**Kick-off: six-axis robot arm, 165 kg payload**

Our body-shop customers want a floor-standing, six-axis industrial robot arm for spot welding and heavy handling. Their present arms can't carry the new welding guns at full stretch. We plan 300 a year, at a middle price: cost matters, but not before stiffness and uptime.

**Work**
- Payload 165 kg, its centre 250 mm in front of the tool flange, in any pose.
- Reach 2.7 m, from the vertical axis to the wrist centre.
- Repeatability ±0.1 mm.
- At least 300° of turn about the vertical axis, and 110° of wrist bend each way.
- At least 100°/s on the three main axes and 150°/s on the three wrist axes.

**Fit**
- Everything fixed to the concrete floor stays within 1.5 m square.
- At most 2.2 t complete, for the hall cranes.
- Tool face to ISO 9409-1-160-11-M12.
- Our existing cabinet, with controller and motor drives, supplies three-phase 400 V and 10 kW. Its leads arrive at the rear, near the floor, and can take any plugs.
- The tool's air and signals come off the floor and must be available at the elbow.
- A replacement arm must go back to the same place without new holes in the floor.

**Safety**
- The arm holds its pose when power fails.
- A fitter can free one axis at a time by hand, and no single electrical fault may let an axis go.
- A full-speed overrun on any main axis is caught mechanically, and only cheap parts need replacing afterwards.

**Surroundings**
- Indoor hall with dust and weld spatter.

Layout, drives, materials, processes and suppliers are open. Please report any target that you can't meet, with the size of the gap.

# The design

**What the load asks of the joints**

The payload weighs 165 × 9.81 = 1,619 N. Its centre lies 495 mm from the wrist centre, because the flange stands 245 mm out. That alone asks 1,619 × 0.495 = 801 N m of the wrist's bend. At the elbow the lever is 1.78 m, so the payload asks 2,880 N m there. With the forearm's own weight I estimate 4,650 N m. At the shoulder, weight and payload together come to about 10,000 N m. The shoulder therefore decides the layout.

**One lower arm, with its drive at the elbow**

The links are 400 mm forward to the shoulder, 1,040 mm to the elbow, then 215 mm up and 1,273 mm forward to the wrist. A parallel linkage could keep the elbow's motor and reducer down on the turret. These weigh 93 kg, so it would take 93 × 9.81 × 1.01 = 920 N m off the shoulder. It would also add a rod, a crank and their bearings, and limit how far the arm folds. I keep the simple serial arm and solve the shoulder's load directly.

**A spring balancer behind the shoulder**

Unaided, 10,000 N m through a 165:1 reducer asks 61 N m of a motor rated at 48. A gas cylinder would be lighter, but its force falls as it leaks. I choose steel springs, which need no refilling.

The rod's eye sits 275 mm behind the shoulder and the shell swings on trunnions 775 mm behind it. Upright, the eye is almost at dead centre. At 76° forward it has drawn the rod 273 mm. Three nested springs give 31 N/mm together and press with 10.1 kN as fitted, so they end at 10.1 + 0.031 × 273 = 18.6 kN. At a lever of 271 mm that is 5,000 N m.

A single spring of the same rate, as wide as the outer one and with its ten coils, needs 23.5 mm wire. It would reach about 890 MPa and stop 12 mm from solid. The three stay at 780 MPa or less, with at least 50 mm left. They also set the forward limit: at 90° the outer spring would have 230 mm of room and is 240 mm long when solid.

I estimate that the drive is left with at most 5,900 N m, against 6,400 rated. That is 36 N m at the motor.

**A hollow first axis**

Six leads must pass the vertical axis, so its reducer is hollow and the motor stands beside it. A 28-tooth pinion drives a 105-tooth gear, and with the reducer's 37.33 the ratio is 140. Both gears are hobbed in 42CrMo4 and nitrided, which needs no quench that would move the teeth.

With an estimated 3,150 kg m² at full stretch, the peak 9,800 N m reaches 130°/s in 0.7 s. It asks 70 N m of a motor that gives 88. The harness is clamped in the base and on the deck. The 1.05 m between the clamps takes 175° each way.

**Wrist motors beside the elbow**

Putting the motors of axes 5 and 6 at the wrist would be simpler to build. It would move 20 kg out by 1.1 m and cost the elbow about 220 N m of its 250 N m margin. It would also drag leads past the weld.

Instead all three wrist motors bolt to the elbow housing and drive three shafts, one inside the other. The outer shaft drives the reducer of axis 4 directly; mitre gears and belts lead on from the other two. Lash in all of these is divided by the last reducer: 101, 105 and 63. The price is coupling: motor 5 also turns with axis 4, and motor 6 with axes 4 and 5, which the controller must allow for.

The rated torques are 1,100, 1,000 and 600 N m. They ask at most 11 N m of 15 N m motors. Axis 3 asks 4,650 / 141 = 33 N m of 48.

**Catching a runaway**

On axis 1 a soft steel post, 50 mm thick, meets a fin under the turret and bends. It takes about 8 kJ. In bare iron it would dent the mouth of its socket, so a hardened bush lines the top 40 mm, and a puller can draw it. A boss within the foot's edge would leave only 13 mm of iron outside the post; this one stands 18 mm over the edge and leaves 23 mm round the bush. On axes 2 and 3 the arm meets steel cups that fold: about 5.2 kJ in 30 mm and 2.1 kJ in 21 mm. A polyurethane damper in each cup takes slow touches. Solid stops would be cheaper, but would pass the blow to castings and reducers.

**Holding and freeing the arm**

Every motor has a spring-applied brake. Axis 2 holds 72 × 165 = 11,900 N m and axis 3 holds 10,200. Each brake coil lies between a common switch and one of its own, so one failed switch opens nothing. To free an axis by hand, a fitter holds an enable button and that axis's button. The buttons sit under a guard with finger holes. When freed, axis 2 or 3 can sink under its load, and in some poses the balancer swings axis 2 up toward upright, so the arm must first be secured against both; the model has no warning plate for this yet. The buttons also need 24 V from the cabinet, through a key switch. Can yours give that, even in a power cut?

**Foot and floor**

A full-speed hit on axis 2 loads a cup with up to 210 kN at 222 mm, which tips the foot with 47 kN m. Bolted straight to concrete on its own holes, the foot would load two anchors with up to 47 / 0.74 / 2 = 32 kN each. A 1,350 mm square plate cuts that to 18 kN. It stays on the floor when an arm is exchanged. A round dowel and a diamond-shaped one locate the foot, and eight M20 bolts hold it.

**Iron, steel and sheet at 300 a year**

Base, turret, lower arm, elbow housing, forearm and balancer shell are sand castings in ductile iron. Patterns pay at this volume, and weldments of these shapes would need much fitting. Many drawn walls of the castings have 1.5° of draft, and machined faces 3 mm of stock. The forearm narrows to 140 mm outside with a 9 mm wall. The payload bends it there with 2,030 N m, or 18 MPa, so strength doesn't set its size. The two compact wrist housings are cast steel. Shafts are turned from 42CrMo4, and flat covers and brackets are laser-cut. Motors, reducers, bearings, belts, mitre gears and seals are bought.

**Leads, assembly and service**

Two rectangular sockets sit on a panel at the rear of the base. The wired panel pulls out 150 mm for the encoder battery. A 60 mm conduit carries the elbow's leads and the tool's supply up the lower arm to a junction box with an air outlet and a signal socket. No lead runs along the forearm.

The turret, first reducer and base are joined before they go on the plate. The shoulder drive, lower arm, balancer and elbow housing follow. The wrist and forearm are built on a bench and bolted on whole. Two jack screws lift the balancer's piston so that its eye pin can go in. Pairs of gauge holes across each axis set its zero.

**Check against the brief**

- Payload: not yet shown for the drives; the reducers' bearings under its tilting load are to be tested. The tightest joints are axis 3 (4,650 of 4,900 N m) and axis 2 (5,900 of 6,400). Both loads are estimates, and margins of 5% and 8% are too thin for that: they must be worked out from the parts' weights before release, then tested. If either axis goes over, it needs a larger reducer.
- Reach: met, 2,700 mm. The links add up to 2,731 mm, and with axis 2 at its 76° limit the wrist centre reaches 400 + 1,009 + 1,291 mm. A forearm of 1,240 mm would miss by 32 mm. The 33 mm more cost axes 2 and 3 about 100 N m each: (165 + 120) × 9.81 × 0.033 = 92 N m for the payload and some 120 kg of wrist, and the rest for the longer tube and shafts.
- Repeatability: to be tested.
- Stiffness and uptime: not shown; the tool's sag under payload and the lives of reducers, bearings and belts are still to be worked out.
- Turn and wrist bend: met, 350° and 125° each way.
- Speeds: the gearing gives 110°/s at the slowest main axis and 170°/s at the slowest wrist axis, with motors near 3,000 rpm. That is twice the speed at which they are rated (7,500 / 48 = 156 rad/s, or 1,500 rpm), so their makers' torque curves must confirm it before release. With full payload this is to be tested: lifting against 5,900 N m at 110°/s takes 5,900 × 1.92 = 11 kW, and the shoulder's motor is rated at 7.5 kW, so it can do that only briefly.
- Floor space: met, 1.35 m square.
- Mass: met, 1.7 to 1.9 t by estimate.
- Tool face, rear connection and tool supply at the elbow: met. The face has eleven M12 threads and a 12 mm pin hole on a 160 mm circle.
- Supply: 400 V met; the 10 kW draw is to be tested on a real cycle, but its peaks miss: at 100°/s the shoulder's lift alone still takes 5,900 × 1.75 = 10.3 kW before losses, and axis 1's start at peak torque ends at 9,800 × 2.27 = 22 kW. How much can your cabinet give for a second or two? If that is too little, its drives need an energy store, still to be sized.
- Exchange without new holes: met.
- Holding: met by calculation; axes 4 and 5 hold at least 20 × 101 = 2,020 N m, against 801 and the hand's own weight. Release by hand: open until you confirm the 24 V. The single-fault behaviour is to be tested.
- Overrun: to be tested on all three main axes. By calculation only the post or a cup gives. Backward on axis 2 the arm would touch the balancer's shell at about 72°, and mark it; with the forearm near upright, the elbow's rear stop lug would do so just under 70°. The controller's limit is therefore 58°: damper and cup are used up at 58 + 1 + 8.8 = 67.8°. A limit of 64° would let the arm go on to 73.8°.
- Dust and spatter: to be tested. The elbow's two belt covers lie on gaskets, and plugs close the two drain holes behind the belts; without them dust would get at the belts.
- Cost: not costed.

Other weak spots: the springs' distance from solid suits static use and is small for springs that cycle, so their fatigue life must be worked out before release, then tested. If it is too short, springs and shell must be longer. Axes 4 and 6 have only the controller's limits. One seat each of reducers 2, 3 and 5 has only 0.04 mm of play and must be gauged on the machine. The teeth of axis 1's gears see up to 940 MPa at the peak, by estimate, of the 1,000 or so that their nitrided flanks bear, so their wear needs a test; if they fail it, both gears must be wider.

The model below has no energy store. I won't release it until you have answered on the supply.

design.py (build123d, millimetres) builds the pieces and their assembly, and ends with product, the parts list, where each made piece names the folder of its shop programs. Its other words: bodies: what moves as one, the first standing still; joins: how the copies of a body hold; joints: a tree, each at 0 in the pose drawn; loops: pins that close a linkage; couples: gears, screws, belts and cables; springs: their two ends; cables: drawn only; order: each copy with the way it comes from, and how far; show: about six seconds of the product at work; stands: false if it is held, hung or bolted down; mounted: what a wall, door or bench holds; in_place: wound, tied or threaded where it sits; yearly: how many are made in a year; spec: the ratings, loads, sizes and flows of such a product; drives: what moves each axis; tools: tool points with their payload. Part 1 of 6:

FILE: design.py
"""Six-axis robot arm, 165 kg payload, 2.7 m reach, with a spring balancer behind the shoulder."""

import math
from collections import namedtuple
from functools import cache
from itertools import pairwise

from build123d import *


Bolts = namedtuple("Bolts", "size length pcd count start vacant", defaults=((),))  # a circle of screws; vacant: the places on it that have none
Hole_set = namedtuple("Hole_set", "kind at d depth")  # drill, tap, ream or chamfer below each place; sink above it
Seat = namedtuple("Seat", "at size height inner lead", defaults=(0,))  # a machined round or square face: all above it is cut away; lead: the chamfer at a bore's mouth
Motor = namedtuple("Motor", "square length cap spigot shaft shaft_length key rotor bolts flange power end_thread", defaults=(None,))  # end_thread: size and depth, in an h6 shaft
Plug = namedtuple("Plug", "thread body out length")
Bearing = namedtuple("Bearing", "bore outside width")
Mitre = namedtuple("Mitre", "module teeth face outside hubs bores key_from")  # hubs, bores: (diameter, to), from the apex
Cup = namedtuple("Cup", "outside length")
Stop = namedtuple("Stop", "radius angle sense level cup")  # the arm meets it at the angle, turning in this sense
Spring = namedtuple("Spring", "outside wire coils free step")  # active coils; step: how far its seats stand above those of the outer spring

# Axes
SHOULDER_AHEAD, SHOULDER_HEIGHT = 400, 690
LOWER_ARM, FOREARM_OFFSET, FOREARM, FLANGE_OUT = 1040, 215, 1273, 245
BASE_TURN, DROOP, ROLL, TILT = 40, 21, 10, 60
RANGES = {1: (-175, 175), 2: (-58, 76), 3: (-100, 74), 4: (-200, 200), 5: (-125, 125), 6: (-360, 360)}  # the controller's; buffered stops lie just beyond both ends of axes 1 to 3, and the neck's bevels stop axis 5
POSE = {1: -BASE_TURN, 2: 0, 3: DROOP, 4: ROLL - 90, 5: TILT, 6: 0}

# Shop standards
DRAFT, STOCK, SPOT, LEAD_IN, BORE_LEAD, CENTRE_HOLE = 1.5, 3, 2, 0.5, 1, 4
EDGE_BREAK, BEVEL = 0.4, STOCK + 1.5  # cut edges that a hand meets are broken; round a cast pad the bevel is deeper than the stock, so facing leaves no sharp edge
PLAY, TIGHT, HUB_FIT, SNUG, PILOT_PLAY = 0.04, 0.06, 0.025, 0.012, 0.16  # fits on the diameter: running, pressed, in a thin ground hub, at a bearing, at the pilot of a bolted flange
PORT = 14  # grease ports, an inlet and an outlet to each gear room, for taper plugs DIN 906 M14 x 1.5
CLOCK_PIN = (8, 20)  # a spring pin ISO 8752 clocks each bolted flange
GAUGE_HOLE = (6, 8)  # a pair lies across each axis; at its zero a two-pin gauge enters both, and the encoder is set
PITCH = {3: 0.5, 4: 0.7, 5: 0.8, 6: 1, 8: 1.25, 10: 1.5, 12: 1.75, PORT: 1.5, 16: 2, 20: 2.5, 24: 3}
CLEAR = {3: 3.4, 4: 4.5, 5: 5.5, 6: 6.6, 8: 9, 10: 11, 12: 13.5, 16: 17.5, 20: 22}
HEAD = {3: 5.5, 4: 7, 5: 8.5, 6: 10, 8: 13, 10: 16, 12: 18, 16: 24, 20: 30}  # ISO 4762
HEX_KEY = {3: 2.5, 4: 3, 5: 4, 6: 5, 8: 6, 10: 8, 12: 10, 16: 14, 20: 17}
SINK = {4: 8, 5: 10, 6: 11, 8: 15, 10: 18, 12: 20, 16: 26, 20: 40}
KEY, KEY_LENGTH, KEY_SUNK, KEY_ROOM = 6, 20, 3.5, 2.8  # DIN 6885 A 6 x 6 x 20. It is sized for a wrist motor's 38 N m, so the tubes take it too (48 MPa), and their hubs are ordered with its keyway
COVER_THICK, RATING_THICK = 3, 1
FIXTURE_HOLE = 9  # drains that also take the fixture's screws
CORD, CORD_GROOVE = 3, (4, 2.4)  # O-rings
SHAFT_CLIPS = {20: (19, 1.3, 4, 2.6, 2, 4, 3.6), 45: (42.5, 1.85, 6.7, 4.7, 2.5, 5, 5.6)}  # DIN 471: groove, its width, lug, back, hole, lug's width, gap
BORE_CLIPS = {52: (55, 2.15, 6.7, 4.7, 2.5, 2, 7.6), 85: (88.5, 3.15, 8.6, 7.2, 3.5, 3, 13), 100: (103.5, 3.15, 9.2, 8.4, 3.5, 3, 12)}  # DIN 472: the same, with the thickness before the gap

# Floor plate and base; heights count from the top of the plate
PLATE, PLATE_THICK, PLATE_CORNER, PLATE_EDGE = 1350, 30, 10, 1
ANCHORS = [(x, y) for x in (-600, 600) for y in (-630, 0, 630)]
PLATE_EYES = [(x, y) for x in (-225, 225) for y in (-630, 630)]
FOOT, FOOT_CORNER, FOOT_THICK, FOOT_PAD = 810, 95, 45, 190
FOOT_BOLTS = [(sx * a, sy * b) for sx in (-1, 1) for sy in (-1, 1) for a, b in ((335, 240), (240, 335))]  # 8 x Ø22
FOOT_JACKS = [(sx * 325, sy * 325) for sx in (-1, 1) for sy in (-1, 1)]
FOOT_DOWELS, FOOT_DOWEL, FOOT_DOWEL_SUNK, DOWEL_VENT = [(-280, -280), (280, 280)], (12, 50), 22, 8  # both lie shut in under the shoulder of a vent hole
FOOT_DRAINS = [(x, y) for x in (-160, 30) for y in (-378, 378)]
CONE_FOOT, CONE_TOP, CONE_HEIGHT, BASE_HEIGHT, BASE_WALL = 335, 254, 192, 217, 18
BASE_RIB, BASE_RIB_SPREAD = 22, 11
VENT_PAD, VENT_ANGLE, VENT_HEIGHT, VENT = (12, 28), -90, 195, 6  # how far the pad stands out, and its width; the hole airs the room round reducer 1
BASE_WEB, CARRIER_1_LEVEL = 122, 157
BOX_END, BOX_WIDTH, BOX_HEIGHT, BOX_WINDOW = 388, 330, 200, (280, 112)  # connector box
POST_RADIUS, POST_ANGLE, POST_FOOT, POST_BOSS, POST, POST_HEIGHT = 380, -72, 150, 124, 50, 160
POST_BUSH = (70, 40)  # outside and length; it lines the mouth of the post's socket
POST_SUNK, POST_NECK, POST_SLEEVE, POST_LOCK = 105, 40, (48, 60), (55, 20)  # the sleeve is bonded on its neck; the set screw's depth and length
PANEL, PANEL_THICK, GASKET, GASKET_FITTED, GASKET_WINDOW = (320, 148), 4, 1, 0.8, (284, 116)
PANEL_SCREWS = [(x, y) for x in (-150, 0, 150) for y in (-65, 65)]
SOCKETS, SOCKET_FLANGES, SOCKET_CUTS = [(-91, 0), (-21, 0)], [(90, 124), (43, 113)], [(72, 82), (35, 86)]  # power and signal: rectangular connectors of sizes 32 B and 16 B
SOCKET_SCREWS, SOCKET_THICK = [[(x * wide / 2, y * long / 2) for x in (-1, 1) for y in (-1, 1)] for wide, long in ((65, 110), (32, 103))], 6
EARTH_AT, BATTERY_AT, BATTERY, BATTERY_SEAT = (19, -42), (19, 28), (18, 51, 35), 10
BATTERY_SCREWS = [(0, -15), (0, 15)]
BOARD, BOARD_CORNER, BOARD_THICK, BOARD_AT, BOARD_STANDOFF = (100, 96), 3, 1.6, (85, 0), 30
BRAKE_PLUGS, SUPPLY_PLUG, CONTROL_PLUG, BATTERY_PLUG = [(15 * k - 37.5, -23) for k in range(6)], (-25, -39), (0, 40), (27, 40)
ENABLE_PADS = (BRAKE_PLUGS[0][0], -35)
ENABLE_BUTTON = (BOARD_AT[0] + ENABLE_PADS[0], BOARD_AT[1] - ENABLE_PADS[1])  # a brake opens only while this is held with its own button
BUTTONS = [(BOARD_AT[0] + x, BOARD_AT[1] + 11 * (-1) ** k) for k, (x, _) in enumerate(BRAKE_PLUGS)] + [ENABLE_BUTTON]  # brake release, in two rows so that a gloved finger meets one only
GUARD, GUARD_SCREWS, GUARD_STANDOFF, FINGER_HOLE = (108, 102), [(0, -30), (0, 30)], (7.1, 16), 18  # a plate over the buttons; each lies 7 under its own hole
BOARD_HOLES = [(x, y) for x in (-45, 45) for y in (-43, 43)]
DRAIN_AT, DRAIN_OUT, FITTING = (68, 110), (320, 90), (9, 22)  # reducer 1 drains through a hose to the side of the connector box
BUNDLE = [(16, -6, 14), (9, -6, -12), (16, -25, 10), (9, -25, -10), (24, 18, 12), (16, 18, -12)]  # diameter and place of the power and signal leads of motor 1, motor 2 and the elbow
BASE_CLAMP_AT, BASE_CLAMP, DECK_CLAMP_TURN, DECK_CLAMP, HARNESS_EARS = (-208, 0), (28, 76, 72), -45, (118, 10, 16), (48, 68)
SERVICE_LOOP = [(175, -55, 78, 185), (85, -115, 58, 235), (10, -220, 40, 215), (-100, -232, 40, 160), (-190, -135, 58, 110)]  # place and heading; it lies free, and lets the wired panel come out 150
HARNESS_LOOP = [(-175, 135, 58, 55), (-40, 228, 36, 10), (110, 205, 34, -35), (175, 95, 34, -105), (85, 15, 40, -165)]  # it takes the twist of axis 1, under the web

# Axis 1
CASE_1_TOP, CASE_1_FLANGE, CASE_1_BODY, CARRIER_1, REDUCER_1_LENGTH, REDUCER_1_BORE = 283, 490, 410, 340, 125, 104
CASE_1_BOLTS, CARRIER_1_BOLTS = Bolts(16, 40, 446, 16, 11.25), Bolts(16, 60, 280, 16, 11.25)
INPUT_1, INPUT_1_TOP, GEAR_BOLTS = 150, 322, Bolts(8, 25, 128, 6, 0)
MODULE, GEAR_TEETH, PINION_TEETH, GEAR_WIDTH, BACKLASH = 2.5, 105, 28, 26, 0.15  # the teeth are cut in steel tempered to 300 HB, and nitrided, so no quench moves them
GEAR_LEVEL, PINION_HUB, PINION_WASHER, SHAFT_SHOULDER = 318, 60, (44, 13.5, 4), 4  # the pinion slides onto its key (H7/h6), so no press loads the motor's bearings; an end screw, set with thread lock, clamps it to the shaft's shoulder
MOTOR_1_ANGLE, MOTOR_1_LEVEL = 78, 395
MOTOR_1_RADIUS = MODULE * (GEAR_TEETH + PINION_TEETH) / 2
SLEEVE, SLEEVE_BORE, SLEEVE_COLLAR, SLEEVE_TOP, SLEEVE_SEAL = 100, 88, (110, 4), 384, (120, 12)
DATUM_BORE = 110  # in the deck, cut with reducer 1's seat; motor 1's pilot and the seal's seat are placed from it
BIG_PLUG, SMALL_PLUG, PLUG_GAP, PLUG_FROM_END = Plug(40, 46, 32, 85), Plug(23, 26, 22, 55), 7, 30
BIG_MOTOR = Motor(180, 325, 18, 114.3, 35, 60, (10, 3), 104, Bolts(12, 35, 200, 4, 45), 18, BIG_PLUG, (12, 28))
LONG_MOTOR = BIG_MOTOR._replace(length=371, shaft_length=79, end_thread=None)  # axes 2 and 3
SMALL_MOTOR = Motor(130, 188, 12, 110, 22, 57, (KEY, KEY - KEY_SUNK), 76, Bolts(8, 25, 145, 4, 45), 12, SMALL_PLUG)

# Turret, about axis 1; depths count from the plane of the forearm toward the lower arm
DRUM, DRUM_CEILING, DECK_BOTTOM, DECK_TOP = 256, 350, 356, 380
DECK = [(10, 5, 270), (-270, 60, 60), (-300, -97, 30), (-285, -157, -30), (-285, -270, -30), (-262, -332, 30), (262, -330, 32), (290, -20, 30), (205, 205, 30)]  # notched in front for the arm's eye
DECK_BEAD, DECK_COVE, TOWER_RIB = [(-244, -180), (-186, -217), (-125, -345)], (26, -300, -126), (-229, 90, 45, 20)  # cove: radius, from, to; rib: place, height, depth, thickness
TOWER_RADIUS, TOWER_NEAR, TOWER_FAR, TOWER_WALL = 208, 78, 130, 20
TOWER = [(-SHOULDER_AHEAD, SHOULDER_HEIGHT, TOWER_RADIUS), (-272, 332, 30), (-140, 332, 30), (-150, 700, 40), (-170, 792, -40)]
TOWER_WINDOW, TOWER_STEP = (-215, 480, 120, 90), (90, 775)  # the hood round motor 2 is cut back to this depth above this height, where a vise grips the tower
BRACKET_OUT, BRACKET_THICK, BRACKET_GAP, INNER_BRACKET_FROM = 372, 30, 304, 95
TRUNNION = (375, 662)
BRACKET = [(-290, 371, 12), (262, 389, 30), (322, 438, -25), (*TRUNNION, 76), (35, 505, 70), (-215, 550, -150), (-290, 388, 12)]
GUSSETS, FIN_ANGLE = {-130: 345, -90: 310, -50: 345, 5: 300}, POST_ANGLE + 180  # angle and reach
FIN_ROOT, FIN_TIP, FIN_LOW, FIN_WALL = (220, 156), (455, 104), 289, 30  # radius and width
FIN_NOTCH, FIN_ROOF, FIN_NOSE = 60, 348, 14  # from either side the stop post runs into a notch under the fin; the nose stands between them
FIN_END, TRANSPORT_SCREWS = (-140, 447), [(x, y) for x in (-25, 25) for y in (-25, 25)]  # its end lies square to axis 2; a transport bracket bolts to it
DECK_DRAINS = [(-70, -310), (120, -310), (280, -120), (-225, -250), (205, 205)]
TOWER_DRAINS = [(-160, 540), (-156, 694), (-300, 430)]
T_BRACKETS, T_TOP, T_SIZE, T_STEM, T_SCREWS, T_THICK = (52, 250), 503, (84, 26), 40, 29, 8
CONDUIT_ON_TURRET = [(424, 420, 355), (351, 420, 388), (-122, 420, 409), (-260, 420, 389), (-378, 414, 409), (-458, 386, 468)]  # x, depth, z
CONDUIT_ON_ARM = [(-97, -112, 350), (-88, 0, 334), (-70, 135, 332), (-99, 460, 332), (-103, 600, 332), (-25, 859, 332), (-2, 979, 334)]
CONDUIT_OVER_ELBOW = [(-2, 53, 336), (-37, 164, 330), (-120, 268, 305), (-222, 360, 240), (-290, 396, 130), (-262, 398, 42)]  # as for the elbow housing
CONDUIT_DOWN = [(-123, 368, 44), (-47, 302, 73), (34, 256, 69), (118, 190, 37)]
# The tool's two service lines leave the conduit's open end and lie loose on the floor
SERVICE_LINES = [[(515, -345, 310), (683, 20, 200), (962, 465, 42), (1156, 740, 12), (1370, 1055, 12), (1530, 1235, 12), (1800, 1290, 12)],
                 [(505, -290, 335), (689, 127, 200), (972, 584, 42), (1150, 855, 12), (1325, 1095, 12), (1540, 1325, 12), (1835, 1360, 12)]]
CONDUIT, CONDUIT_LEVEL, CLAMP_HIGH, CLAMP_EARS, TEE_AT, TEE_THREAD = 60, 416, 42, 50, 150, (50, 1.5)
RATING_AT, RATING, RATING_SCREWS = (258, 560), (100, 48), 42

# Axis 2
CASE_2_FLANGE, CASE_2_BODY, CARRIER_2, REDUCER_2_LENGTH, CARRIER_2_LEVEL = 392, 325, 280, 156, 147
CASE_2_BOLTS, CARRIER_2_BOLTS = Bolts(16, 55, 360, 16, 11.25), Bolts(16, 60, 200, 12, 15)
CASE_2_THICK, ROOM_2_FLOOR, MOTOR_2_LEVEL = 30, -13, -44

# Stops of axes 2 and 3: a damper in the mouth of a steel cup, on a cast lug. In a lug's corners x points away from the axis, and y away from the cup
CUP_BORE, CUP_FLOOR, CUP_MOUTH, CUP_SCREW, LONG_CUP, SHORT_CUP = 30, 8, (31, 11), (10, 25), Cup(38, 66), Cup(36, 46)
DAMPER_PROUD, DAMPER_PLATE, DAMPER, STOP_BEYOND = 4, 3, (26, 22), 1  # it is met a degree beyond the range
STOP_RADIUS, STOP_2_LEVEL, TOWER_LUG_TOP, TOWER_REST = 222, 108, 130, 908  # turned over, the turret rests on a flat of the upper lug
TOWER_LUG, BUTTRESS = [(-28, 0), (26, 0), (10, 70), (-52, 70)], [(-32, -90), (30, -4), (14, 76), (-124, 96)]
DOG, DOG_CORNER, DOG_ANGLE, DOG_SPREAD, DOG_SCREWS, DOG_DOWEL, DOG_EAR_TOP = (42, 48), 3, 225, 12, 28, (25, 60), 197  # its end faces are radial, so many degrees to each side
DOG_EAR = [(-60, -66), (26, -54), (26, 54), (-60, 66)]
STRIKER, STRIKER_ANGLE, STRIKER_SPREAD = (162, 228), 237.5, 8  # a block on the lower arm, about the elbow
STOP_3_RADII, STOP_3_LEVEL, CHEEK_LUG_TOP = (205, 182), 141.5, 161
CHEEK_LUGS = [[(-28, 0), (32, 0), (32, -42), (62, -42), (62, 52), (-36, 52)], [(-26, 0), (24, 0), (0, 52), (-52, 52)]]
CHEEK_EAR = [(-48, -100), (28, -4), (4, 56), (-96, 78)]  # under the rear lug

# Lower arm, about the shoulder; depths as for the turret
ARM_IN, ARM_PARTING, ARM_OUT, ARM_WALL, ARM_RAMP = 135, 165, 290, 12, (745, 810)
SHOULDER_HUB, ELBOW_HUB, EYE_AT, EYE_LUG = 192, 168, (275, 7), 57
ARM = [(0, 0, SHOULDER_HUB), (300, -255, -200), (*EYE_AT, EYE_LUG), (290, 245, -165), (1155, 610, -1100), (127, 871, -40),
       (0, LOWER_ARM, ELBOW_HUB), (2787, 490, 3000)]
LOW_POCKETS = [[(-192, 252), (-92, 208), (-16, 212), (66, 316)], [(-194, 232), (-186, 90), (-104, 192)], [(4, 206), (114, 192), (82, 304)]]
HIGH_POCKETS = [[(-162, 945), (-180, 832), (-122, 900)], [(-116, 886), (-178, 810), (-126, 778)], [(-100, 880), (-110, 768), (-20, 768), (0, 858)],
                [(16, 866), (-4, 760), (42, 762)], [(30, 872), (52, 782), (74, 884)]]
CHANNEL = [(-124, 378), (-20, 378), (-28, 540), (-22, 706), (-122, 706), (-134, 540)]
CHANNEL_DEPTH, ARM_ROOM = 58, (336, 746)
ARM_CLAMPS = [(-76, 347, 8), (-72, 738, -16)]  # place and lean
ARM_WINDOWS, ARM_WINDOW = [(-70, 440), (-78, 645)], (96, 130)
ARM_COVER, ARM_COVER_SCREWS = (140, 174), [(x, y) for x in (-55, 55) for y in (-66, 66)]
ARM_DRAINS = [(-55, 250), (62, 230), (-62, 812)]
SHOULDER_FLOOR, SHOULDER_RECESS, SHOULDER_BOSS = 186, 168, 58
RIM_POCKETS = (32, 77, 122, 167, 252, 297)
ELBOW_FLOOR, ELBOW_RECESS, ELBOW_BOSS = 270, 153, 48
CLEVIS, LUG_FACE, EYE_BOSS_FACE, EYE_RING, EYE_MOUTH = (156, 235), 292, 224, 28, 12  # EYE_RING: the width of the rod end's inner ring; the pin's bore is relieved at its mouth
EYE_SLEEVE, EYE_SLEEVE_FLOOR, EYE_SCREW = 50, 14, (12, 160)  # a screw through the pin draws a sleeve up, which clamps that ring and a spacer to the outer lug

# Balancer, along its axis from the trunnions toward the eye
BALANCER_DEPTH = 190
SHELL, SHELL_BORE, SHELL_REAR, SHELL_FLOOR, SHELL_FRONT, SHELL_FLANGE, SHELL_COLLAR, SHELL_BOSS = 264, 244, -215, -201, 392, 290, 276, 149
SHELL_ROOM, SHELL_BOSS_FOOT = 246, 84
HEAD_THICK, HEAD_PILOT, HEAD_BOLTS = 28, 5, Bolts(10, 35, 267, 8, 22.5)
PISTON, PISTON_REAR, PISTON_DISC, PISTON_LENGTH, SPIGOT_PLAY, JACK_RADIUS = 236, -195, 15, 96, 2, 70
ROD, ROD_BORE, ROD_THREAD, ROD_THREAD_LENGTH, ROD_FRONT, EYE_THREAD, EYE_SHANK = 60, 36, (56, 2), 60, 436, (39, 3), 150
GUIDE, GUIDE_REAR, GUIDE_LENGTH = 30, -234, 400
SPRINGS = OUTER_SPRING, MIDDLE_SPRING, INNER_SPRING = Spring(236, 20, 10, 940, 0), Spring(188, 16, 12.5, 890, 6), Spring(148, 12, 15, 705, 12)  # 31 N/mm together, 10.1 kN as fitted
PIN, PIN_HEAD, PIN_HEAD_THICK, PIN_BOLTS = 40, 70, 12, Bolts(6, 16, 54, 3, 0)
HEAD_BUSH, PISTON_BUSH, TRUNNION_BUSH = (60, 65, 40), (30, 34, 30), (40, 44, 20)

# Axis 3
CASE_3, CASE_3_END, CARRIER_3, CASE_3_PILOT, CARRIER_3_LEVEL, CASE_3_LEVEL, MOTOR_3_LEVEL = 306, 290, 230, 210, 114, 240, 66
CASE_3_BOLTS, CARRIER_3_BOLTS = Bolts(12, 50, 262, 20, 39), Bolts(16, 60, 172, 16, 11.25)  # each ring holds 21 kN m, four times the reducer's rating

# Elbow housing, about the elbow: x backward, y up, z toward the lower arm
HOUSING_NEAR, CHEEK_IN, HOUSING_FAR, CASE_REAR, CASE_FRONT, CASE_ROOM = 120, 86, -230, 215, 314, (231, 291)
CHEEK = [(0, 0, 160), (10, 400, -215), (-235, 312, 30), (-284, 312, 30), (-284, -120, 30)]
CASE_FACE = [(86, 315, 26), (-30, 384, -40), (-105, 337, 35), (-195, 337, 35), (-195, 112, 35), (-30, -112, 35), (86, -123, 26)]  # z, y
CASE_INSIDE = [(68, 285, 20), (-30, 370, -38), (-92, 332, 22), (-192, 330, 22), (-192, 118, 22), (-22, -102, 24), (68, -110, 20)]
BELT_WINDOW, BELT_COVER, HOUSING_RIBS = (130, 325), (92, 228), [(64, -140), (-118, -20)]
BELT_COVER_SCREWS = [(x, y) for x in (-37, 37) for y in (-100, 0, 100)]
KEEL_AT, KEEL_WINDOW, KEEL_COVER = (-8, 30), (104, 84), (146, 126)
KEEL_SCREWS = [(x, y) for x in (-60, 60) for y in (-50, 50)]
KEEL_DRAINS = [(22, 10), (-38, 50)]
CHEEK_DRAINS = [(-180, -40), (-165, 15), (40, 130), (40, -128)]
LIFTING_THREAD_AT = (-185, 176)
MOTOR_BELT, MOTOR_5_ANGLE, MOTOR_4_ANGLE = 156, 60, 110  # centres; angles from up toward the far side
TOP_LEVEL, TOP_THICK, TOP_FROM, TOP_TO, TOP_FAR, TOP_LOW = 356, 4, -352, -165, -45, 296
TOP_SCREWS, TOP_CLAMP_AT = [(-292, 318), (-242, 318)], (-195, 22)
JUNCTION, JUNCTION_AT, JUNCTION_SCREWS = (78, 150, 120), (143, 31), [(132, -25), (125, 62)]
OUTLETS, OUTLET_THREAD = [(16, 58), (-16, 58)], (20, 1.5, 8)  # air and signals for the tool, in the junction box's lid

# Forearm, along its own line from the elbow
TUBE_FLANGE, TUBE_FLANGE_THICK, TUBE_PILOT, TUBE_BOLTS = 240, 25, 130, Bolts(12, 40, 212, 12, 15)
TUBE_SKIN = [(94, 346), (84, 372), (73, 425), (70, 513), (73, 653), (76, 778), (80, 818), (88, 839)]  # radius, place
TUBE_WALL, TUBE_END, TUBE_END_FLANGE, TUBE_END_THICK = 9, 888, 228, 44
BACK_STEP, BACK_CHAMFER = 5, 1.5  # facing the back of a flange leaves a step, which is chamfered
CASE_4, CASE_4_PILOT, CARRIER_4, CARRIER_4_LEVEL = 226, 180, 160, 988
CASE_4_BOLTS, CARRIER_4_BOLTS = Bolts(10, 110, 204, 12, 15), Bolts(10, 100, 128, 12, 15)

# Wrist drive
B6013, B6012, B6809, B6209 = Bearing(65, 100, 18), Bearing(60, 95, 18), Bearing(45, 58, 7), Bearing(45, 85, 19)
B6904, B6204, B6304 = Bearing(20, 37, 9), Bearing(20, 47, 14), Bearing(20, 52, 15)
BELT_PITCH, BELT_WIDTH, BELT_BACK, BELT_LAND, BELT_TOOTH = 8, 20, 1.7, 0.7, (2.6, 0.7)  # HTD 8M; tooth: radius, its centre under the land
PULLEY_WIDTH, ELBOW_PULLEY, WRIST_PULLEY, BELT_5_LEVEL, BELT_4_LEVEL = 26, 36, 24, 233, 263
ROLLER_TEETH, MOTOR_ROLLERS, WRIST_ROLLER = 22, [(85, 63.4), (88, 43.2)], (100, 27.5)  # a toothed roller inside each belt: its place along and across the line of the pulleys
ROLLER_HOLE, ROLLER_WASHER, ECCENTRIC, ROLLER_GRIP = 18, (28, 8.4, 5), 3, 22  # it is set at the elbow in a wide hole, in the wrist by its eccentric hub
ROLLER_BOSS, ROLLER_PAD, RELIEF = 28, 36, 3  # its foot and washer bear on machined faces; the cored walls are relieved beside rollers and pulleys
SHIM, MITRE_SPACER = 0.5, 10  # a shim DIN 988 behind each mitre gear, chosen from 0.1 to 1, sets its mounting distance
BIG_MITRE = Mitre(2.5, 30, 13, 78, ((44, 54), (27, 61 - SHIM)), ((20, 61 - SHIM),), 0)
SHAFT_MITRE = Mitre(2.5, 30, 13, 78, ((57, 86 - SHIM),), ((B6904.outside - SNUG, 59), (B6209.bore, 86 - SHIM)), 59)
SMALL_MITRE = Mitre(2, 22, 8, 46, ((32, 49.5), (25.3, 51 - SHIM)), ((20, 51 - SHIM),), 0)  # on its shaft, it passes the seat of the 6204
CROSS_BACK, CROSS_FROM, CROSS_END, CROSS_BEARINGS, CROSS_KEYS, CROSS_PULLEY = 160, 26, 147, (61, 91), (38, 130), 117
CROSS_SEAL, SLIDING = (25, 47, 7), 0.02  # a lip seal between each cross shaft's bearings keeps the grease from the belt; the inner bearing's outer ring slides in its seat
TAPPED_FROM, TAPPED_KEY, END_WASHER, PULLEY_SPACER = 31, 46, (24, 8.4, 2), (26, 20.2, 11)
OUTER_SHAFT, MIDDLE_SHAFT, INNER_SHAFT = (70, 54, 272, 930), (48.3, 34, 226, 1053), (25, 0, 274, 1087)  # outside, bore, from, to; drawn tubes bow, so 2.8 is left between them
COUPLING, COUPLING_FROM, COUPLING_TO = 32, 232, 304

# Wrist, about its centre: x along axis 5, z forward
NECK, NECK_REAR, CROSSHEAD, FORK_GAP, FORK_FLOOR, FORK_FACE, FORK_RADIUS, FORK_WALL = 176, -290, 51, 100, 112, 140, 110, 11
COVER_RIM, COVER_HEIGHT, COVER_ROOM, COVER_STOCK = 5, 14, 9, 2
COVER_SEAT, COVER_BEVEL = 3.5, 2.2  # each screw's head bears on a milled seat that runs out in the rim's bevel
CASE_5, CASE_5_PILOT, CARRIER_5, CARRIER_5_LEVEL = 200, 156, 146, -32
CASE_5_BOLTS, CARRIER_5_BOLTS = Bolts(8, 20, 175, 12, 0), Bolts(12, 75, 110, 8, 0, (0, 4))  # the carrier's screws stand in two groups of three, so their threads stay blind beside the bore for axis 6's shaft
TRUNNION_BOLTS, TRUNNION_FLANGE, TRUNNION_NECK, TRUNNION_SEAT = Bolts(6, 16, 84, 4, 0), 100, 70, 105
TILT_SEAL, STUB_FROM, NECK_WALL, GEAR_ROOM, THROAT = (95, 10), 68, 11, 86, 81
CASE_4_SEAL, INPUT_4_SEAL, CASE_5_SEAL, INPUT_5_SEAL = (150, 170, 12), (80, 100, 10), (135, 150, 7), (25, 42, 7)  # lip seals that keep the reducers' grease from the forearm and the belt
BARREL, BARREL_END, NOSE, NOSE_REAR, NOSE_FRONT = 170, 90, 194, 138, 160
CASE_6, CASE_6_LEVEL, CARRIER_6, CARRIER_6_LEVEL = 180, 150, 136, 216
CASE_6_BOLTS, CARRIER_6_BOLTS = Bolts(8, 65, 161, 12, 15), Bolts(10, 25, 78, 10, 18)
TOOL_FLANGE, FLANGE_PIN_RADIUS = 186, 58
TOOL_RIM, TOOL_RECESS, TOOL_BOLTS, TOOL_PIN = (200, 10), (100, 8), Bolts(12, 18, 160, 12, 0), 12  # ISO 9409-1-160-11-M12: the pin has the first place on the circle

UP, DOWN = (Align.CENTER, Align.CENTER, Align.MIN), (Align.CENTER, Align.CENTER, Align.MAX)
CUT, FLIP, HERE = Mode.SUBTRACT, Rot(180, 0, 0), Location()


# ---------------------------------------------------------------- places

def facing(origin, normal, across):
    return Location(Plane(origin=origin, x_dir=across, z_dir=normal))


def level(z):
    return Pos(0, 0, z)


def polar(radius, angle):
    return radius * math.cos(math.radians(angle)), radius * math.sin(math.radians(angle))


def around(bolts, at=HERE):
    return [at * Rot(0, 0, bolts.start + 360 * k / bolts.count) * Pos(bolts.pcd / 2, 0) for k in range(bolts.count) if k not in bolts.vacant]


def spots(points, at=HERE):
    return [at * Pos(x, y) for x, y in points]


def lifted(places, z):
    return [at * level(z) for at in places]


def radial(radius, angle, z):
    """On a round face, looking outward."""
    return Rot(0, 0, angle) * facing((radius, 0, z), (1, 0, 0), (0, 0, 1))


BASE = level(PLATE_THICK) * Rot(0, 0, BASE_TURN)
BOX_FACE = facing((BOX_END, 0, (FOOT_THICK + BOX_HEIGHT) / 2), (1, 0, 0), (0, 1, 0))
SIDE = facing((0, 0, 0), (0, -1, 0), (1, 0, 0))  # x back, y up, z toward the lower arm
SHOULDER = SIDE * Pos(-SHOULDER_AHEAD, SHOULDER_HEIGHT)
ELBOW = SHOULDER * Pos(0, LOWER_ARM) * Rot(0, 0, DROOP)
LINE = facing((0, FOREARM_OFFSET, 0), (-1, 0, 0), (0, 1, 0))  # the forearm's line, in the elbow housing
FORE = ELBOW * LINE
WRIST = FORE * level(FOREARM) * Rot(0, 0, ROLL)
HAND = WRIST * Rot(TILT, 0, 0)
CHEEK_A, CHEEK_B = facing((0, 0, 0), (-1, 0, 0), (0, 0, -1)), facing((0, 0, 0), (1, 0, 0), (0, 0, -1))  # z outward, x backward
CROSS = Pos(CROSS_BACK, 0)
EYE_REACH = math.hypot(TRUNNION[0] + SHOULDER_AHEAD - EYE_AT[0], SHOULDER_HEIGHT + EYE_AT[1] - TRUNNION[1])
BALANCER = SIDE * facing((*TRUNNION, BALANCER_DEPTH), (EYE_AT[0] - SHOULDER_AHEAD - TRUNNION[0], SHOULDER_HEIGHT + EYE_AT[1] - TRUNNION[1], 0), (0, 0, 1))
MOTOR_1 = Pos(*polar(MOTOR_1_RADIUS, MOTOR_1_ANGLE), MOTOR_1_LEVEL) * Rot(0, 0, -90) * FLIP  # a motor's plugs are on its +x side
MOTOR_2 = SHOULDER * level(MOTOR_2_LEVEL)
MOTOR_3_SEAT = level(MOTOR_3_LEVEL) * Rot(0, 0, -90)
MOTOR_4_SEAT = LINE * Pos(*polar(MOTOR_BELT, MOTOR_4_ANGLE), CASE_REAR) * Rot(0, 0, 90)
MOTOR_5_SEAT = LINE * Pos(*polar(MOTOR_BELT, MOTOR_5_ANGLE), CASE_REAR) * Rot(0, 0, 90)
MOTOR_6_SEAT = LINE * level(CASE_REAR) * Rot(0, 0, 180)


# ---------------------------------------------------------------- features that pieces share

def outline(circles, inset=0):
    """The face inside a band laid anticlockwise round circles (x, y, r); it passes outside those with a negative radius."""
    circles = [(Vector(x, y), r - inset) for x, y, r in circles]
    runs = []
    for (a, ra), (b, rb) in zip(circles, circles[1:] + circles[:1]):
        heading = math.atan2(b.Y - a.Y, b.X - a.X) - math.asin((rb - ra) / (b - a).length)
        out = Vector(math.sin(heading), -math.cos(heading))
        runs.append((a + out * ra, b + out * rb, heading))
    edges = []
    for (centre, r), before, after in zip(circles, runs[-1:] + runs[:-1], runs):
        turn = math.copysign((math.copysign(1, r) * (after[2] - before[2])) % math.tau, r)
        middle = before[2] + turn / 2
        edges.append(Edge.make_three_point_arc(before[1], centre + Vector(math.sin(middle), -math.cos(middle)) * r, after[0]))
        edges.append(Edge.make_line(after[0], after[1]))
    return Face(Wire(edges))


def rounded(corners, radius, grown=0):
    with BuildSketch() as shape:
        Polygon(*corners, align=None)
        fillet(shape.vertices(), radius)
        if grown:
            offset(amount=grown)
    return shape.sketch


def wedge(inner, outer, spread):
    """The corners of a block on +x whose ends are radial, so many degrees to each side."""
    return [(x, side * x * math.tan(math.radians(spread))) for x, side in ((inner, -1), (outer, -1), (outer, 1), (inner, 1))]


def spun(points, blends=()):
    """A solid turned about z from (radius, z) points; blends: (point's number, radius)."""
    with BuildPart() as part:
        with BuildSketch(Plane.XZ) as section:
            Polygon(*points, align=None)
            for k, radius in blends:
                fillet(section.vertices().sort_by_distance((*points[k], 0))[0], radius)
        revolve(axis=Axis.Z)
    return part.part


def contour(steps, side):
    """(radius, z) points along steps (diameter, from, to); side 1 outside, -1 in a bore. Every proud edge has a lead-in."""
    points = []
    for k, (d, start, end) in enumerate(steps):
        for z, way, other in ((start, 1, steps[k - 1] if k else None), (end, -1, steps[k + 1] if k + 1 < len(steps) else None)):
            proud = d > 0 and (other is None or side * (d - other[0]) > 2.5 * LEAD_IN and min(end - start, other[2] - other[1]) > 4)
            points += [(d / 2 - side * LEAD_IN, z), (d / 2, z + way * LEAD_IN)][::way] if proud else [(d / 2, z)]
    return points


def lathe_section(outside, bore):
    """The half section of a turned piece, from the steps of its outside and of its bore."""
    with BuildSketch(Plane.XZ) as section:
        Polygon(*contour(outside, 1), *contour(bore or [(0, outside[0][1], outside[-1][2])], -1)[::-1], align=None)
    return section.sketch


def drilled(places, d, depth):
    return Hole_set("drill", places, d, depth)


def tapped(places, size, depth):
    return Hole_set("tap", places, size, depth)


def through(places, size, grip, sunk=0):
    """Clearance holes under screw heads that bear at places, with a counterbore or spot face sunk so deep."""
    return [Hole_set("sink", places, SINK[size], sunk)] * bool(sunk) + [drilled(places, CLEAR[size], grip)]


def chamfered(*sets):
    """The holes, and a chamfer at each of their mouths."""
    return [*sets, *(Hole_set("chamfer", lifted(places, depth) if kind == "sink" else places, d + 2 * EDGE_BREAK, 2 * EDGE_BREAK) for kind, places, d, depth in sets)]


def pin_hole(bolts, at, radius=None):
    """For the pin that clocks a flange; it lies on the place's x, between two of the screws."""
    return drilled([at * Pos(radius or bolts.pcd / 2, 0)], CLOCK_PIN[0], CLOCK_PIN[1] / 2 + 1)


def gauge_hole(radius, angle, z, about=HERE):
    return Hole_set("ream", [about * radial(radius + 0.5, angle, z)], *GAUGE_HOLE)


def mouth_of(at, d):
    """The lead-in of a bore that is cut from its other end."""
    return Seat(at * level(-6), d, 6, d, BORE_LEAD)


def motor_pilot(at, wall):
    """It is cut right through the wall from the reducer's side, in one clamping with the reducer's seat."""
    return [Seat(at * level(-STOCK - 1), LONG_MOTOR.spigot, wall + STOCK + 1, LONG_MOTOR.spigot - 2 * STOCK), mouth_of(at * FLIP, LONG_MOTOR.spigot)]


def cut_holes(sets):
    for kind, places, d, depth in sets:
        with Locations(*places):
            if kind == "chamfer":
                Cone(d / 2 - depth, d / 2, depth, align=DOWN, mode=CUT)
            else:
                Cylinder(d / 2, depth, align=UP if kind == "sink" else DOWN, mode=CUT)
            if kind == "tap":  # the drill goes on past the thread
                Cylinder((d - PITCH[d]) / 2, depth + 2 * PITCH[d], align=DOWN, mode=CUT)


def cut_seats(seats):
    for at, size, height, _, lead in seats:
        with Locations(at):
            if isinstance(size, tuple):
                Box(*size, height, align=UP, mode=CUT)
            elif lead:
                add(spun([(0, 0), (size / 2, 0), (size / 2, height - lead), (size / 2 + lead, height), (0, height)]), mode=CUT)
            else:
                Cylinder(size / 2, height, align=UP, mode=CUT)


def cast_pad(size, corner, deep):
    """A drafted and bevelled pad with its stock; its finished face lies at z = 0."""
    with BuildPart() as pad:
        with BuildSketch(Plane.XY.offset(STOCK)):
            RectangleRounded(*size, corner)
        extrude(amount=-STOCK - deep, taper=-DRAFT)
        chamfer(pad.faces().sort_by(Axis.Z)[-1].edges(), BEVEL)
    return pad.part


def cast_boss(d, deep):
    """The same, round."""
    return spun([(0, -deep), (d / 2 + 0.5, -deep), (d / 2, STOCK - BEVEL), (d / 2 - BEVEL, STOCK), (0, STOCK)])


def lug_line(stop):
    return Rot(0, 0, stop.angle) * Pos(stop.radius, stop.sense * (stop.cup.length + DAMPER_PROUD))


def stop_lug(stop, corners, start, end):
    return slab(rounded([(x, stop.sense * y) for x, y in corners[::stop.sense]], 5), lug_line(stop) * level(start), end - start, 0)


def cup_seat(stop, start):
    """On the drafted face of a lug that rises from start."""
    return lug_line(stop) * level(start) * Rot(stop.sense * (90 - DRAFT), 0, 0) * Pos(0, stop.sense * (stop.level - start))


def cut_keyways(d, middles):
    with Locations(*[facing((d / 2 - KEY_SUNK, 0, z), (1, 0, 0), (0, 0, 1)) for z in middles]):
        add(key_shape(2 * KEY), mode=CUT)


def cut_hub_keyway(bore, start, end, width=KEY, room=KEY_ROOM):
    with Locations((0, 0, start)):
        Box(bore / 2 + room, width, end - start, align=(Align.MIN, Align.CENTER, Align.MIN), mode=CUT)


def cut_cord_groove(bore, at):
    with Locations(at):
        add(make_tube(bore + CORD + CORD_GROOVE[0], bore + CORD - CORD_GROOVE[0], -CORD_GROOVE[1]), mode=CUT)


@cache
def key_shape(height):
    with BuildPart() as key:
        with BuildSketch():
            SlotOverall(KEY_LENGTH, KEY)
        extrude(amount=height)
    return key.part


@cache
def make_tube(outside, bore, length):
    with BuildPart() as tube:
        with BuildSketch():
            Circle(outside / 2)
            Circle(bore / 2, mode=CUT)
        extrude(amount=length)
    return tube.part


def cover_plate(size, corner, thick, screws, hole):
    with BuildPart() as cover:
        with BuildSketch():
            RectangleRounded(*size, corner)
            with Locations(*screws):
                Circle(hole / 2, mode=CUT)
        extrude(amount=thick)
    return cover.part


def gear_outline(teeth):
    """Involute teeth of 20 degrees, one of them on +x."""
    pitch, pressure = MODULE * teeth / 2, math.radians(20)
    base, root, tip = pitch * math.cos(pressure), pitch - 1.25 * MODULE, pitch + MODULE
    involute = lambda a: math.tan(a) - a
    half = lambda r: math.degrees((math.pi * MODULE - BACKLASH) / (4 * pitch) + involute(pressure) - involute(math.acos(min(1, base / r))))
    flank = (max(root, base), pitch - 0.2 * MODULE, tip)
    edges = []
    for k in range(teeth):
        a = 360 * k / teeth
        rise, fall = [polar(r, a - half(r)) for r in flank], [polar(r, a + half(r)) for r in flank[::-1]]
        edges += [Edge.make_three_point_arc(*rise), Edge.make_line(rise[-1], fall[0]), Edge.make_three_point_arc(*fall)]
        gap = [fall[-1], polar(root, a + half(flank[0])), polar(root, a + 360 / teeth - half(flank[0])), polar(flank[0], a + 360 / teeth - half(flank[0]))]
        edges += [Edge.make_line(p, q) for p, q in zip(gap, gap[1:]) if math.dist(p, q) > 1e-6]
    return Face(Wire(edges))


# ---------------------------------------------------------------- floor plate and base

PLATE_TOP = level(PLATE_THICK)
PLATE_HOLES = [drilled(spots(ANCHORS, PLATE_TOP), CLEAR[20], PLATE_THICK), tapped(spots(FOOT_BOLTS, PLATE_TOP), 20, PLATE_THICK + 6),
               *chamfered(tapped(spots(PLATE_EYES, PLATE_TOP), 24, PLATE_THICK + 7)), Hole_set("ream", spots(FOOT_DOWELS, PLATE_TOP), FOOT_DOWEL[0], FOOT_DOWEL_SUNK + 1)]


@cache
def make_floor_plate():
    with BuildPart() as plate:
        with BuildSketch():
            RectangleRounded(PLATE, PLATE, PLATE_CORNER)
        extrude(amount=PLATE_THICK)
        chamfer(plate.faces().sort_by(Axis.Z)[-1].edges(), PLATE_EDGE)
        cut_holes(PLATE_HOLES)
    return plate.part


FOOT_SEAT = level(FOOT_THICK - 2)
POST_SEAT = Pos(*polar(POST_RADIUS, POST_ANGLE), POST_FOOT)
FOOT_PADS = [(sx * (FOOT - FOOT_PAD - 20) / 2, sy * (FOOT - FOOT_PAD - 20) / 2) for sx in (-1, 1) for sy in (-1, 1)]
POST_SCREW = POST_SEAT * radial(POST_BOSS / 2 + 1, POST_ANGLE + 90, -POST_LOCK[0])
WEB_DRAIN, BOX_DRAIN = Pos(*polar(*DRAIN_AT), BASE_WEB) * FLIP, facing((DRAIN_OUT[0], BOX_WIDTH / 2 + 4, DRAIN_OUT[1]), (0, 1, 0), (1, 0, 0))
BOX_WALL = (BOX_WIDTH - BOX_WINDOW[0]) / 2 + 4
BASE_CLAMP_SEAT, BASE_CLAMP_SPOTS = Pos(*BASE_CLAMP_AT, BASE_WEB) * Rot(0, 0, -90) * FLIP, [(0, side * HARNESS_EARS[0]) for side in (-1, 1)]
BASE_SEATS = [*(Seat(Pos(x, y) * FLIP, (FOOT_PAD + 4, FOOT_PAD + 4), STOCK, 0) for x, y in FOOT_PADS),
              Seat(level(BASE_HEIGHT), 2 * CONE_TOP + 4, STOCK, 450), Seat(level(CARRIER_1_LEVEL), CARRIER_1, 8, SLEEVE - 8, BORE_LEAD),
              Seat(level(BASE_WEB - 1), SLEEVE, CARRIER_1_LEVEL - BASE_WEB + 1, SLEEVE - 8, BORE_LEAD)]
POST_SOCKET = Seat(POST_SEAT * level(-POST_SUNK), POST, POST_SUNK, POST - 2 * STOCK, BORE_LEAD)
POST_BUSH_SEAT = Seat(POST_SEAT * level(-POST_BUSH[1]), *POST_BUSH, POST - 2 * STOCK, BORE_LEAD)
DOWEL_HOLE = FOOT_DOWEL[1] - FOOT_DOWEL_SUNK + 1
BASE_HOLES = [*through(spots(FOOT_BOLTS, FOOT_SEAT), 20, FOOT_THICK, 2), *chamfered(tapped(spots(FOOT_JACKS, level(FOOT_THICK)), 24, FOOT_THICK + 7)),
              Hole_set("ream", [at * FLIP for at in spots(FOOT_DOWELS)], FOOT_DOWEL[0], DOWEL_HOLE),
              *through(around(CARRIER_1_BOLTS, level(BASE_WEB + 2) * FLIP), 16, CARRIER_1_LEVEL - BASE_WEB, 2), pin_hole(CARRIER_1_BOLTS, level(CARRIER_1_LEVEL)),
              tapped([POST_SCREW], 8, (POST_BOSS - POST) / 2 + 4), tapped(spots(PANEL_SCREWS, BOX_FACE), 6, 12), tapped(spots(BASE_CLAMP_SPOTS, BASE_CLAMP_SEAT), 6, 12),
              tapped([WEB_DRAIN], PORT, CARRIER_1_LEVEL - BASE_WEB + 4), tapped([BOX_DRAIN], PORT, BOX_WALL + 4), gauge_hole(CONE_TOP + 1, 90, BASE_HEIGHT - 10),
              *chamfered(drilled(spots(FOOT_DOWELS, level(FOOT_THICK)), DOWEL_VENT, 20)), drilled([radial(CONE_TOP + VENT_PAD[0], VENT_ANGLE, VENT_HEIGHT)], VENT, VENT_PAD[0] + BASE_WALL + 3)]
BASE_FIXTURE = chamfered(drilled(spots(FOOT_DRAINS, level(FOOT_THICK)), FIXTURE_HOLE, FOOT_THICK))


def foot_outline(inset=0):
    a, b = FOOT / 2 - inset, FOOT / 2 - FOOT_CORNER - 0.4 * inset
    return rounded([(a, -b), (a, b), (b, a), (-b, a), (-a, b), (-a, -b), (-b, -a), (b, -a)], 24)


@cache
def base_body():
    with BuildPart() as base:
        with BuildSketch(Plane.XY.offset(2)):
            add(foot_outline())
        extrude(amount=FOOT_THICK - 2, taper=2 * DRAFT)
        fillet(base.faces().sort_by(Axis.Z)[-1].edges(), 8)
        with BuildSketch(Plane.XY.offset(2)):  # four pads to stand on
            with Locations(*FOOT_PADS):
                RectangleRounded(FOOT_PAD, FOOT_PAD, 20)
            add(foot_outline(6), mode=Mode.INTERSECT)
        extrude(amount=-2 - STOCK, taper=2 * DRAFT)
        add(spun([(0, 20), (CONE_FOOT + 32, 20), (CONE_FOOT + 30, FOOT_THICK - 1), (CONE_FOOT, FOOT_THICK + 3), (CONE_TOP + 2, CONE_HEIGHT),
                  (CONE_TOP, BASE_HEIGHT + STOCK - BEVEL), (CONE_TOP - BEVEL, BASE_HEIGHT + STOCK), (0, BASE_HEIGHT + STOCK)], [(3, 30), (4, 30)]))
        for corner in range(45, 360, 90):  # a pair of ribs runs toward each corner
            for side in (-1, 1):
                with Locations(Rot(0, 0, corner + side * BASE_RIB_SPREAD)):
                    add(base_rib())
        with BuildSketch(Plane.XY.offset(FOOT_THICK - 10)):  # connector box
            with Locations((BOX_END - 80, 0)):
                RectangleRounded(200, BOX_WIDTH + 10, 14)
        box = extrude(amount=BOX_HEIGHT - FOOT_THICK + 10, taper=DRAFT, mode=Mode.PRIVATE)
        add(split(box, Plane.YZ.offset(BOX_END), Keep.BOTTOM, mode=Mode.PRIVATE))
        add(post_boss())
        with BuildSketch(Plane.XY.offset(VENT_HEIGHT - 30)):
            with Locations(Rot(0, 0, VENT_ANGLE) * Pos(CONE_TOP, 0)):
                RectangleRounded(2 * VENT_PAD[0], VENT_PAD[1], 6)
        extrude(amount=42, taper=DRAFT)
    return base.part


@cache
def post_boss():
    return slab(outline([(CONE_TOP, 0, POST_BOSS / 2), (POST_RADIUS, 0, POST_BOSS / 2)]), Rot(0, 0, POST_ANGLE) * level(2), POST_FOOT - 2, 4)


@cache
def base_rib():
    with BuildPart() as rib:
        for z, reach, thick in ((FOOT_THICK - 5, CONE_FOOT + 34, BASE_RIB + 8), (CONE_HEIGHT, CONE_TOP, BASE_RIB)):
            with BuildSketch(Plane.XY.offset(z)):
                with Locations((reach - 40, 0)):
                    SlotOverall(80, thick)
        loft(ruled=True)
    return rib.part

@cache
def base_rooms():
    """Under the web, round the reducer, and behind the connector panel."""
    under = spun([(0, -20), (CONE_FOOT - 14, -20), (CONE_FOOT - 16, 36), (CONE_TOP + 19, BASE_WEB), (SLEEVE / 2 - 4, BASE_WEB), (SLEEVE / 2 - 4, CARRIER_1_LEVEL + STOCK),
                  (CARRIER_1 / 2 - STOCK, CARRIER_1_LEVEL + STOCK), (CARRIER_1 / 2 - STOCK, CARRIER_1_LEVEL + 8), (CARRIER_1 / 2 + 12, CARRIER_1_LEVEL + 8),
                  (CARRIER_1 / 2 + 22, BASE_WEB + BASE_WALL), (CONE_TOP + 10, BASE_WEB + BASE_WALL), (CONE_TOP - BASE_WALL, CONE_HEIGHT), (CONE_TOP - BASE_WALL, BASE_HEIGHT + 30),
                  (0, BASE_HEIGHT + 30)], [(3, 10), (9, 8), (10, 6)])
    with BuildPart() as box:
        with BuildSketch(Plane(BOX_FACE).offset(30)):
            RectangleRounded(*BOX_WINDOW, 12)
        extrude(amount=-30 - BOX_END + CONE_TOP + 16)
        with BuildSketch(Plane.YZ.offset(CONE_TOP + 30)):  # the way for the harness, under the web
            with Locations((0, 93)):
                RectangleRounded(BOX_WINDOW[0] - 20, 48, 12)
        extrude(amount=-90)
    with BuildPart() as sole:  # the foot is hollow between its pads
        with BuildSketch(Plane.XY.offset(-20)):
            with PolarLocations(0, 4), Locations((FOOT / 2 - 80, 0)):
                RectangleRounded(124, FOOT - 2 * FOOT_PAD - 50, 12)
        extrude(amount=20 + FOOT_THICK - BASE_WALL)
        add(post_boss(), mode=CUT)
    with BuildPart() as boss:  # the stop post's socket, and a pocket behind it
        with BuildSketch(Plane.XY.offset(-20)):
            with Locations(Rot(0, 0, POST_ANGLE) * Pos(CONE_FOOT - 12, 0)):
                RectangleRounded(70, POST_BOSS - 44, 8, align=(Align.MAX, Align.CENTER))
        extrude(amount=20 + BASE_WEB - 4)
        with Locations(POST_SOCKET.at * level(-STOCK)):
            Cylinder(POST_SOCKET.inner / 2, POST_SUNK + 20, align=UP)
    return [under, box.part, sole.part, *boss.solids()]


@cache
def make_base():
    with BuildPart() as base:
        add(base_body())
        add(base_rooms(), mode=CUT)
        cut_seats([*BASE_SEATS, POST_SOCKET, POST_BUSH_SEAT])
        cut_holes(BASE_FIXTURE + BASE_HOLES)
        with Locations(*spots(FOOT_DOWELS, level(DOWEL_HOLE))):  # the drill's point leads into the vent
            Cone(FOOT_DOWEL[0] / 2, 1, 3, align=UP, mode=CUT)
    return base.part


SOCKET_SCREW_SPOTS = [(x + u, y + v) for (x, y), screws in zip(SOCKETS, SOCKET_SCREWS) for u, v in screws]
STANDOFF_SPOTS, GUARD_SPOTS = ([(BOARD_AT[0] + x, BOARD_AT[1] + y) for x, y in holes] for holes in (BOARD_HOLES, GUARD_SCREWS))
PANEL_TOP = level(PANEL_THICK)
PANEL_HOLES = [tapped(spots(SOCKET_SCREW_SPOTS, PANEL_TOP), 4, PANEL_THICK + 2), Hole_set("ream", spots(STANDOFF_SPOTS, PANEL_TOP), 4.2, PANEL_THICK + 2),
               Hole_set("ream", spots(GUARD_SPOTS, PANEL_TOP), GUARD_STANDOFF[0], PANEL_THICK + 2)]


@cache
def panel_blank():
    with BuildSketch() as blank:
        RectangleRounded(*PANEL, 8)
        with Locations(*PANEL_SCREWS):
            Circle(CLEAR[6] / 2, mode=CUT)
        for at, size in zip(SOCKETS, SOCKET_CUTS):
            with Locations(at):
                RectangleRounded(*size, 3, mode=CUT)
        with Locations(*BUTTONS):
            Circle(3.6, mode=CUT)
        with Locations(BATTERY_AT), Locations(*BATTERY_SCREWS):
            Circle(CLEAR[4] / 2, mode=CUT)
        with Locations(EARTH_AT):
            Circle(CLEAR[8] / 2, mode=CUT)
    return blank.sketch


@cache
def make_connector_panel():
    with BuildPart() as panel:
        extrude(panel_blank(), amount=PANEL_THICK)
        chamfer([edge for face in panel.faces().filter_by(Plane.XY) for edge in face.outer_wire().edges()], EDGE_BREAK)
        cut_holes(PANEL_HOLES)
    return panel.part


def cover_gasket(size, corner, screws, window):
    with BuildPart() as gasket:
        add(cover_plate(size, corner, GASKET, screws, CLEAR[6]))
        with BuildSketch():
            RectangleRounded(*window, 14)
        extrude(amount=GASKET, mode=CUT)
    return gasket.part


@cache
def make_panel_gasket():
    return cover_gasket(PANEL, 8, PANEL_SCREWS, GASKET_WINDOW)


@cache
def make_brake_board():
    return cover_plate(BOARD, BOARD_CORNER, BOARD_THICK, BOARD_HOLES, 3.2)


@cache
def make_button_guard():
    with BuildPart() as guard:
        add(cover_plate(GUARD, 6, COVER_THICK, GUARD_SCREWS, CLEAR[4]))
        with Locations(*[(x - BOARD_AT[0], y - BOARD_AT[1]) for x, y in BUTTONS]):
            Hole(FINGER_HOLE / 2)
    return guard.part


POST_SHOULDER = POST_HEIGHT - POST_SLEEVE[1]
POST_STEPS = [(POST - PLAY, -POST_SUNK, POST_SHOULDER), (POST_NECK - PILOT_PLAY, POST_SHOULDER, POST_HEIGHT)], []


@cache
def make_stop_post():
    """Of soft steel. It bears the drive's peak at 290 MPa. A hit at full speed (8 kJ) bends it by 45 degrees with 135 kN at most,
    which the turret's fin and the base's boss bear; it is then replaced."""
    with BuildPart() as post:
        revolve(lathe_section(*POST_STEPS), Axis.Z)
    return post.part


@cache
def make_post_bush():
    """Hardened to 50 HRC, so the post bends round its mouth and dents no iron. A puller grips the groove in its bore."""
    outside, bore, foot = (POST_BUSH[0] + SNUG) / 2, (POST + PLAY) / 2, -POST_BUSH[1]
    return spun([(bore, foot), (outside - LEAD_IN, foot), (outside, foot + LEAD_IN), (outside, -LEAD_IN), (outside - LEAD_IN, 0), (bore, 0),
                 (bore, foot + 12), (bore + 2, foot + 12), (bore + 2, foot + 6), (bore, foot + 6)], [(5, 4)])


# ---------------------------------------------------------------- axis 1 and turret

SLEEVE_FOOT = PLATE_THICK + BASE_WEB
SLEEVE_SEAT, SLEEVE_LENGTH, SLEEVE_CORD, GROMMET_BEAD = CARRIER_1_LEVEL - BASE_WEB, SLEEVE_TOP - SLEEVE_FOOT, 16, (6, 9)
SLEEVE_STEPS = ([(SLEEVE + TIGHT, 0, SLEEVE_CORD), (SLEEVE - 2 * CORD_GROOVE[1], SLEEVE_CORD, SLEEVE_CORD + CORD_GROOVE[0]), (SLEEVE + TIGHT, SLEEVE_CORD + CORD_GROOVE[0], SLEEVE_SEAT),
                 (SLEEVE_COLLAR[0], SLEEVE_SEAT, SLEEVE_SEAT + SLEEVE_COLLAR[1]), (SLEEVE - 0.1, SLEEVE_SEAT + SLEEVE_COLLAR[1], SLEEVE_LENGTH)],
                [(SLEEVE_BORE + 2 * (k % 2), *span) for k, span in enumerate(pairwise((0, *GROMMET_BEAD, *(SLEEVE_LENGTH - z for z in GROMMET_BEAD[::-1]), SLEEVE_LENGTH)))])


@cache
def make_cable_sleeve():
    with BuildPart() as sleeve:
        revolve(lathe_section(*SLEEVE_STEPS), Axis.Z)
    return sleeve.part


GEAR_SCREW_SEAT = GEAR_WIDTH - 9
GEAR_STEPS = ([(MODULE * (GEAR_TEETH + 2), 0, GEAR_WIDTH)],
              [(INPUT_1, 0, INPUT_1_TOP - GEAR_LEVEL), (REDUCER_1_BORE, INPUT_1_TOP - GEAR_LEVEL, GEAR_SCREW_SEAT), (220, GEAR_SCREW_SEAT, GEAR_WIDTH)])
GEAR_HOLES = through(around(GEAR_BOLTS, level(GEAR_SCREW_SEAT)), 8, GEAR_SCREW_SEAT)


@cache
def make_centre_gear():
    with BuildPart() as gear:
        revolve(lathe_section(*GEAR_STEPS), Axis.Z)
        extrude(gear_outline(GEAR_TEETH), amount=GEAR_WIDTH, dir=(0, 0, 1), mode=Mode.INTERSECT)
        cut_holes(GEAR_HOLES)
    return gear.part


PINION_FOOT = GEAR_LEVEL - 1
PINION_LENGTH, PINION_RECESS = MOTOR_1_LEVEL - SHAFT_SHOULDER - PINION_FOOT, MOTOR_1_LEVEL - BIG_MOTOR.shaft_length - 1 - PINION_FOOT  # the shaft ends 1 short of the washer
PINION_STEPS = ([(MODULE * (PINION_TEETH + 2), 0, GEAR_WIDTH + 2), (PINION_HUB, GEAR_WIDTH + 2, PINION_LENGTH)],
                [(PINION_WASHER[0] + 2, 0, PINION_RECESS), (BIG_MOTOR.shaft, PINION_RECESS, PINION_LENGTH)])
PINION_KEYWAY = BIG_MOTOR.key[1] + 0.3


@cache
def make_pinion():
    with BuildPart() as pinion:
        revolve(lathe_section(*PINION_STEPS), Axis.Z)
        extrude(gear_outline(PINION_TEETH), amount=PINION_LENGTH, dir=(0, 0, 1), mode=Mode.INTERSECT)
        cut_hub_keyway(BIG_MOTOR.shaft, 0, PINION_LENGTH, BIG_MOTOR.key[0], PINION_KEYWAY)
    return pinion.part


BRACKET_FACE = SIDE * level(BRACKET_OUT)
INNER_FACE = BRACKET_OUT - 2 * BRACKET_THICK - BRACKET_GAP
TRUNNION_SEATS = [SIDE * Pos(*TRUNNION, BRACKET_OUT + 2), SIDE * Pos(*TRUNNION, INNER_FACE - 2) * FLIP]
STOPS_2 = [Stop(STOP_RADIUS, DOG_ANGLE + end + sense * (DOG_SPREAD + STOP_BEYOND), sense, STOP_2_LEVEL, LONG_CUP) for end, sense in zip(RANGES[2], (-1, 1))]
TOWER_LUG_FOOT = TOWER_NEAR - 10
LONG_CUP_SEATS = [SHOULDER * cup_seat(stop, TOWER_LUG_FOOT) for stop in STOPS_2]
T_SCREW_SPOTS = [(x + side * T_SCREWS, T_TOP) for x in T_BRACKETS for side in (-1, 1)]
RATING_SPOTS = [(RATING_AT[0] + side * RATING_SCREWS, RATING_AT[1]) for side in (-1, 1)]
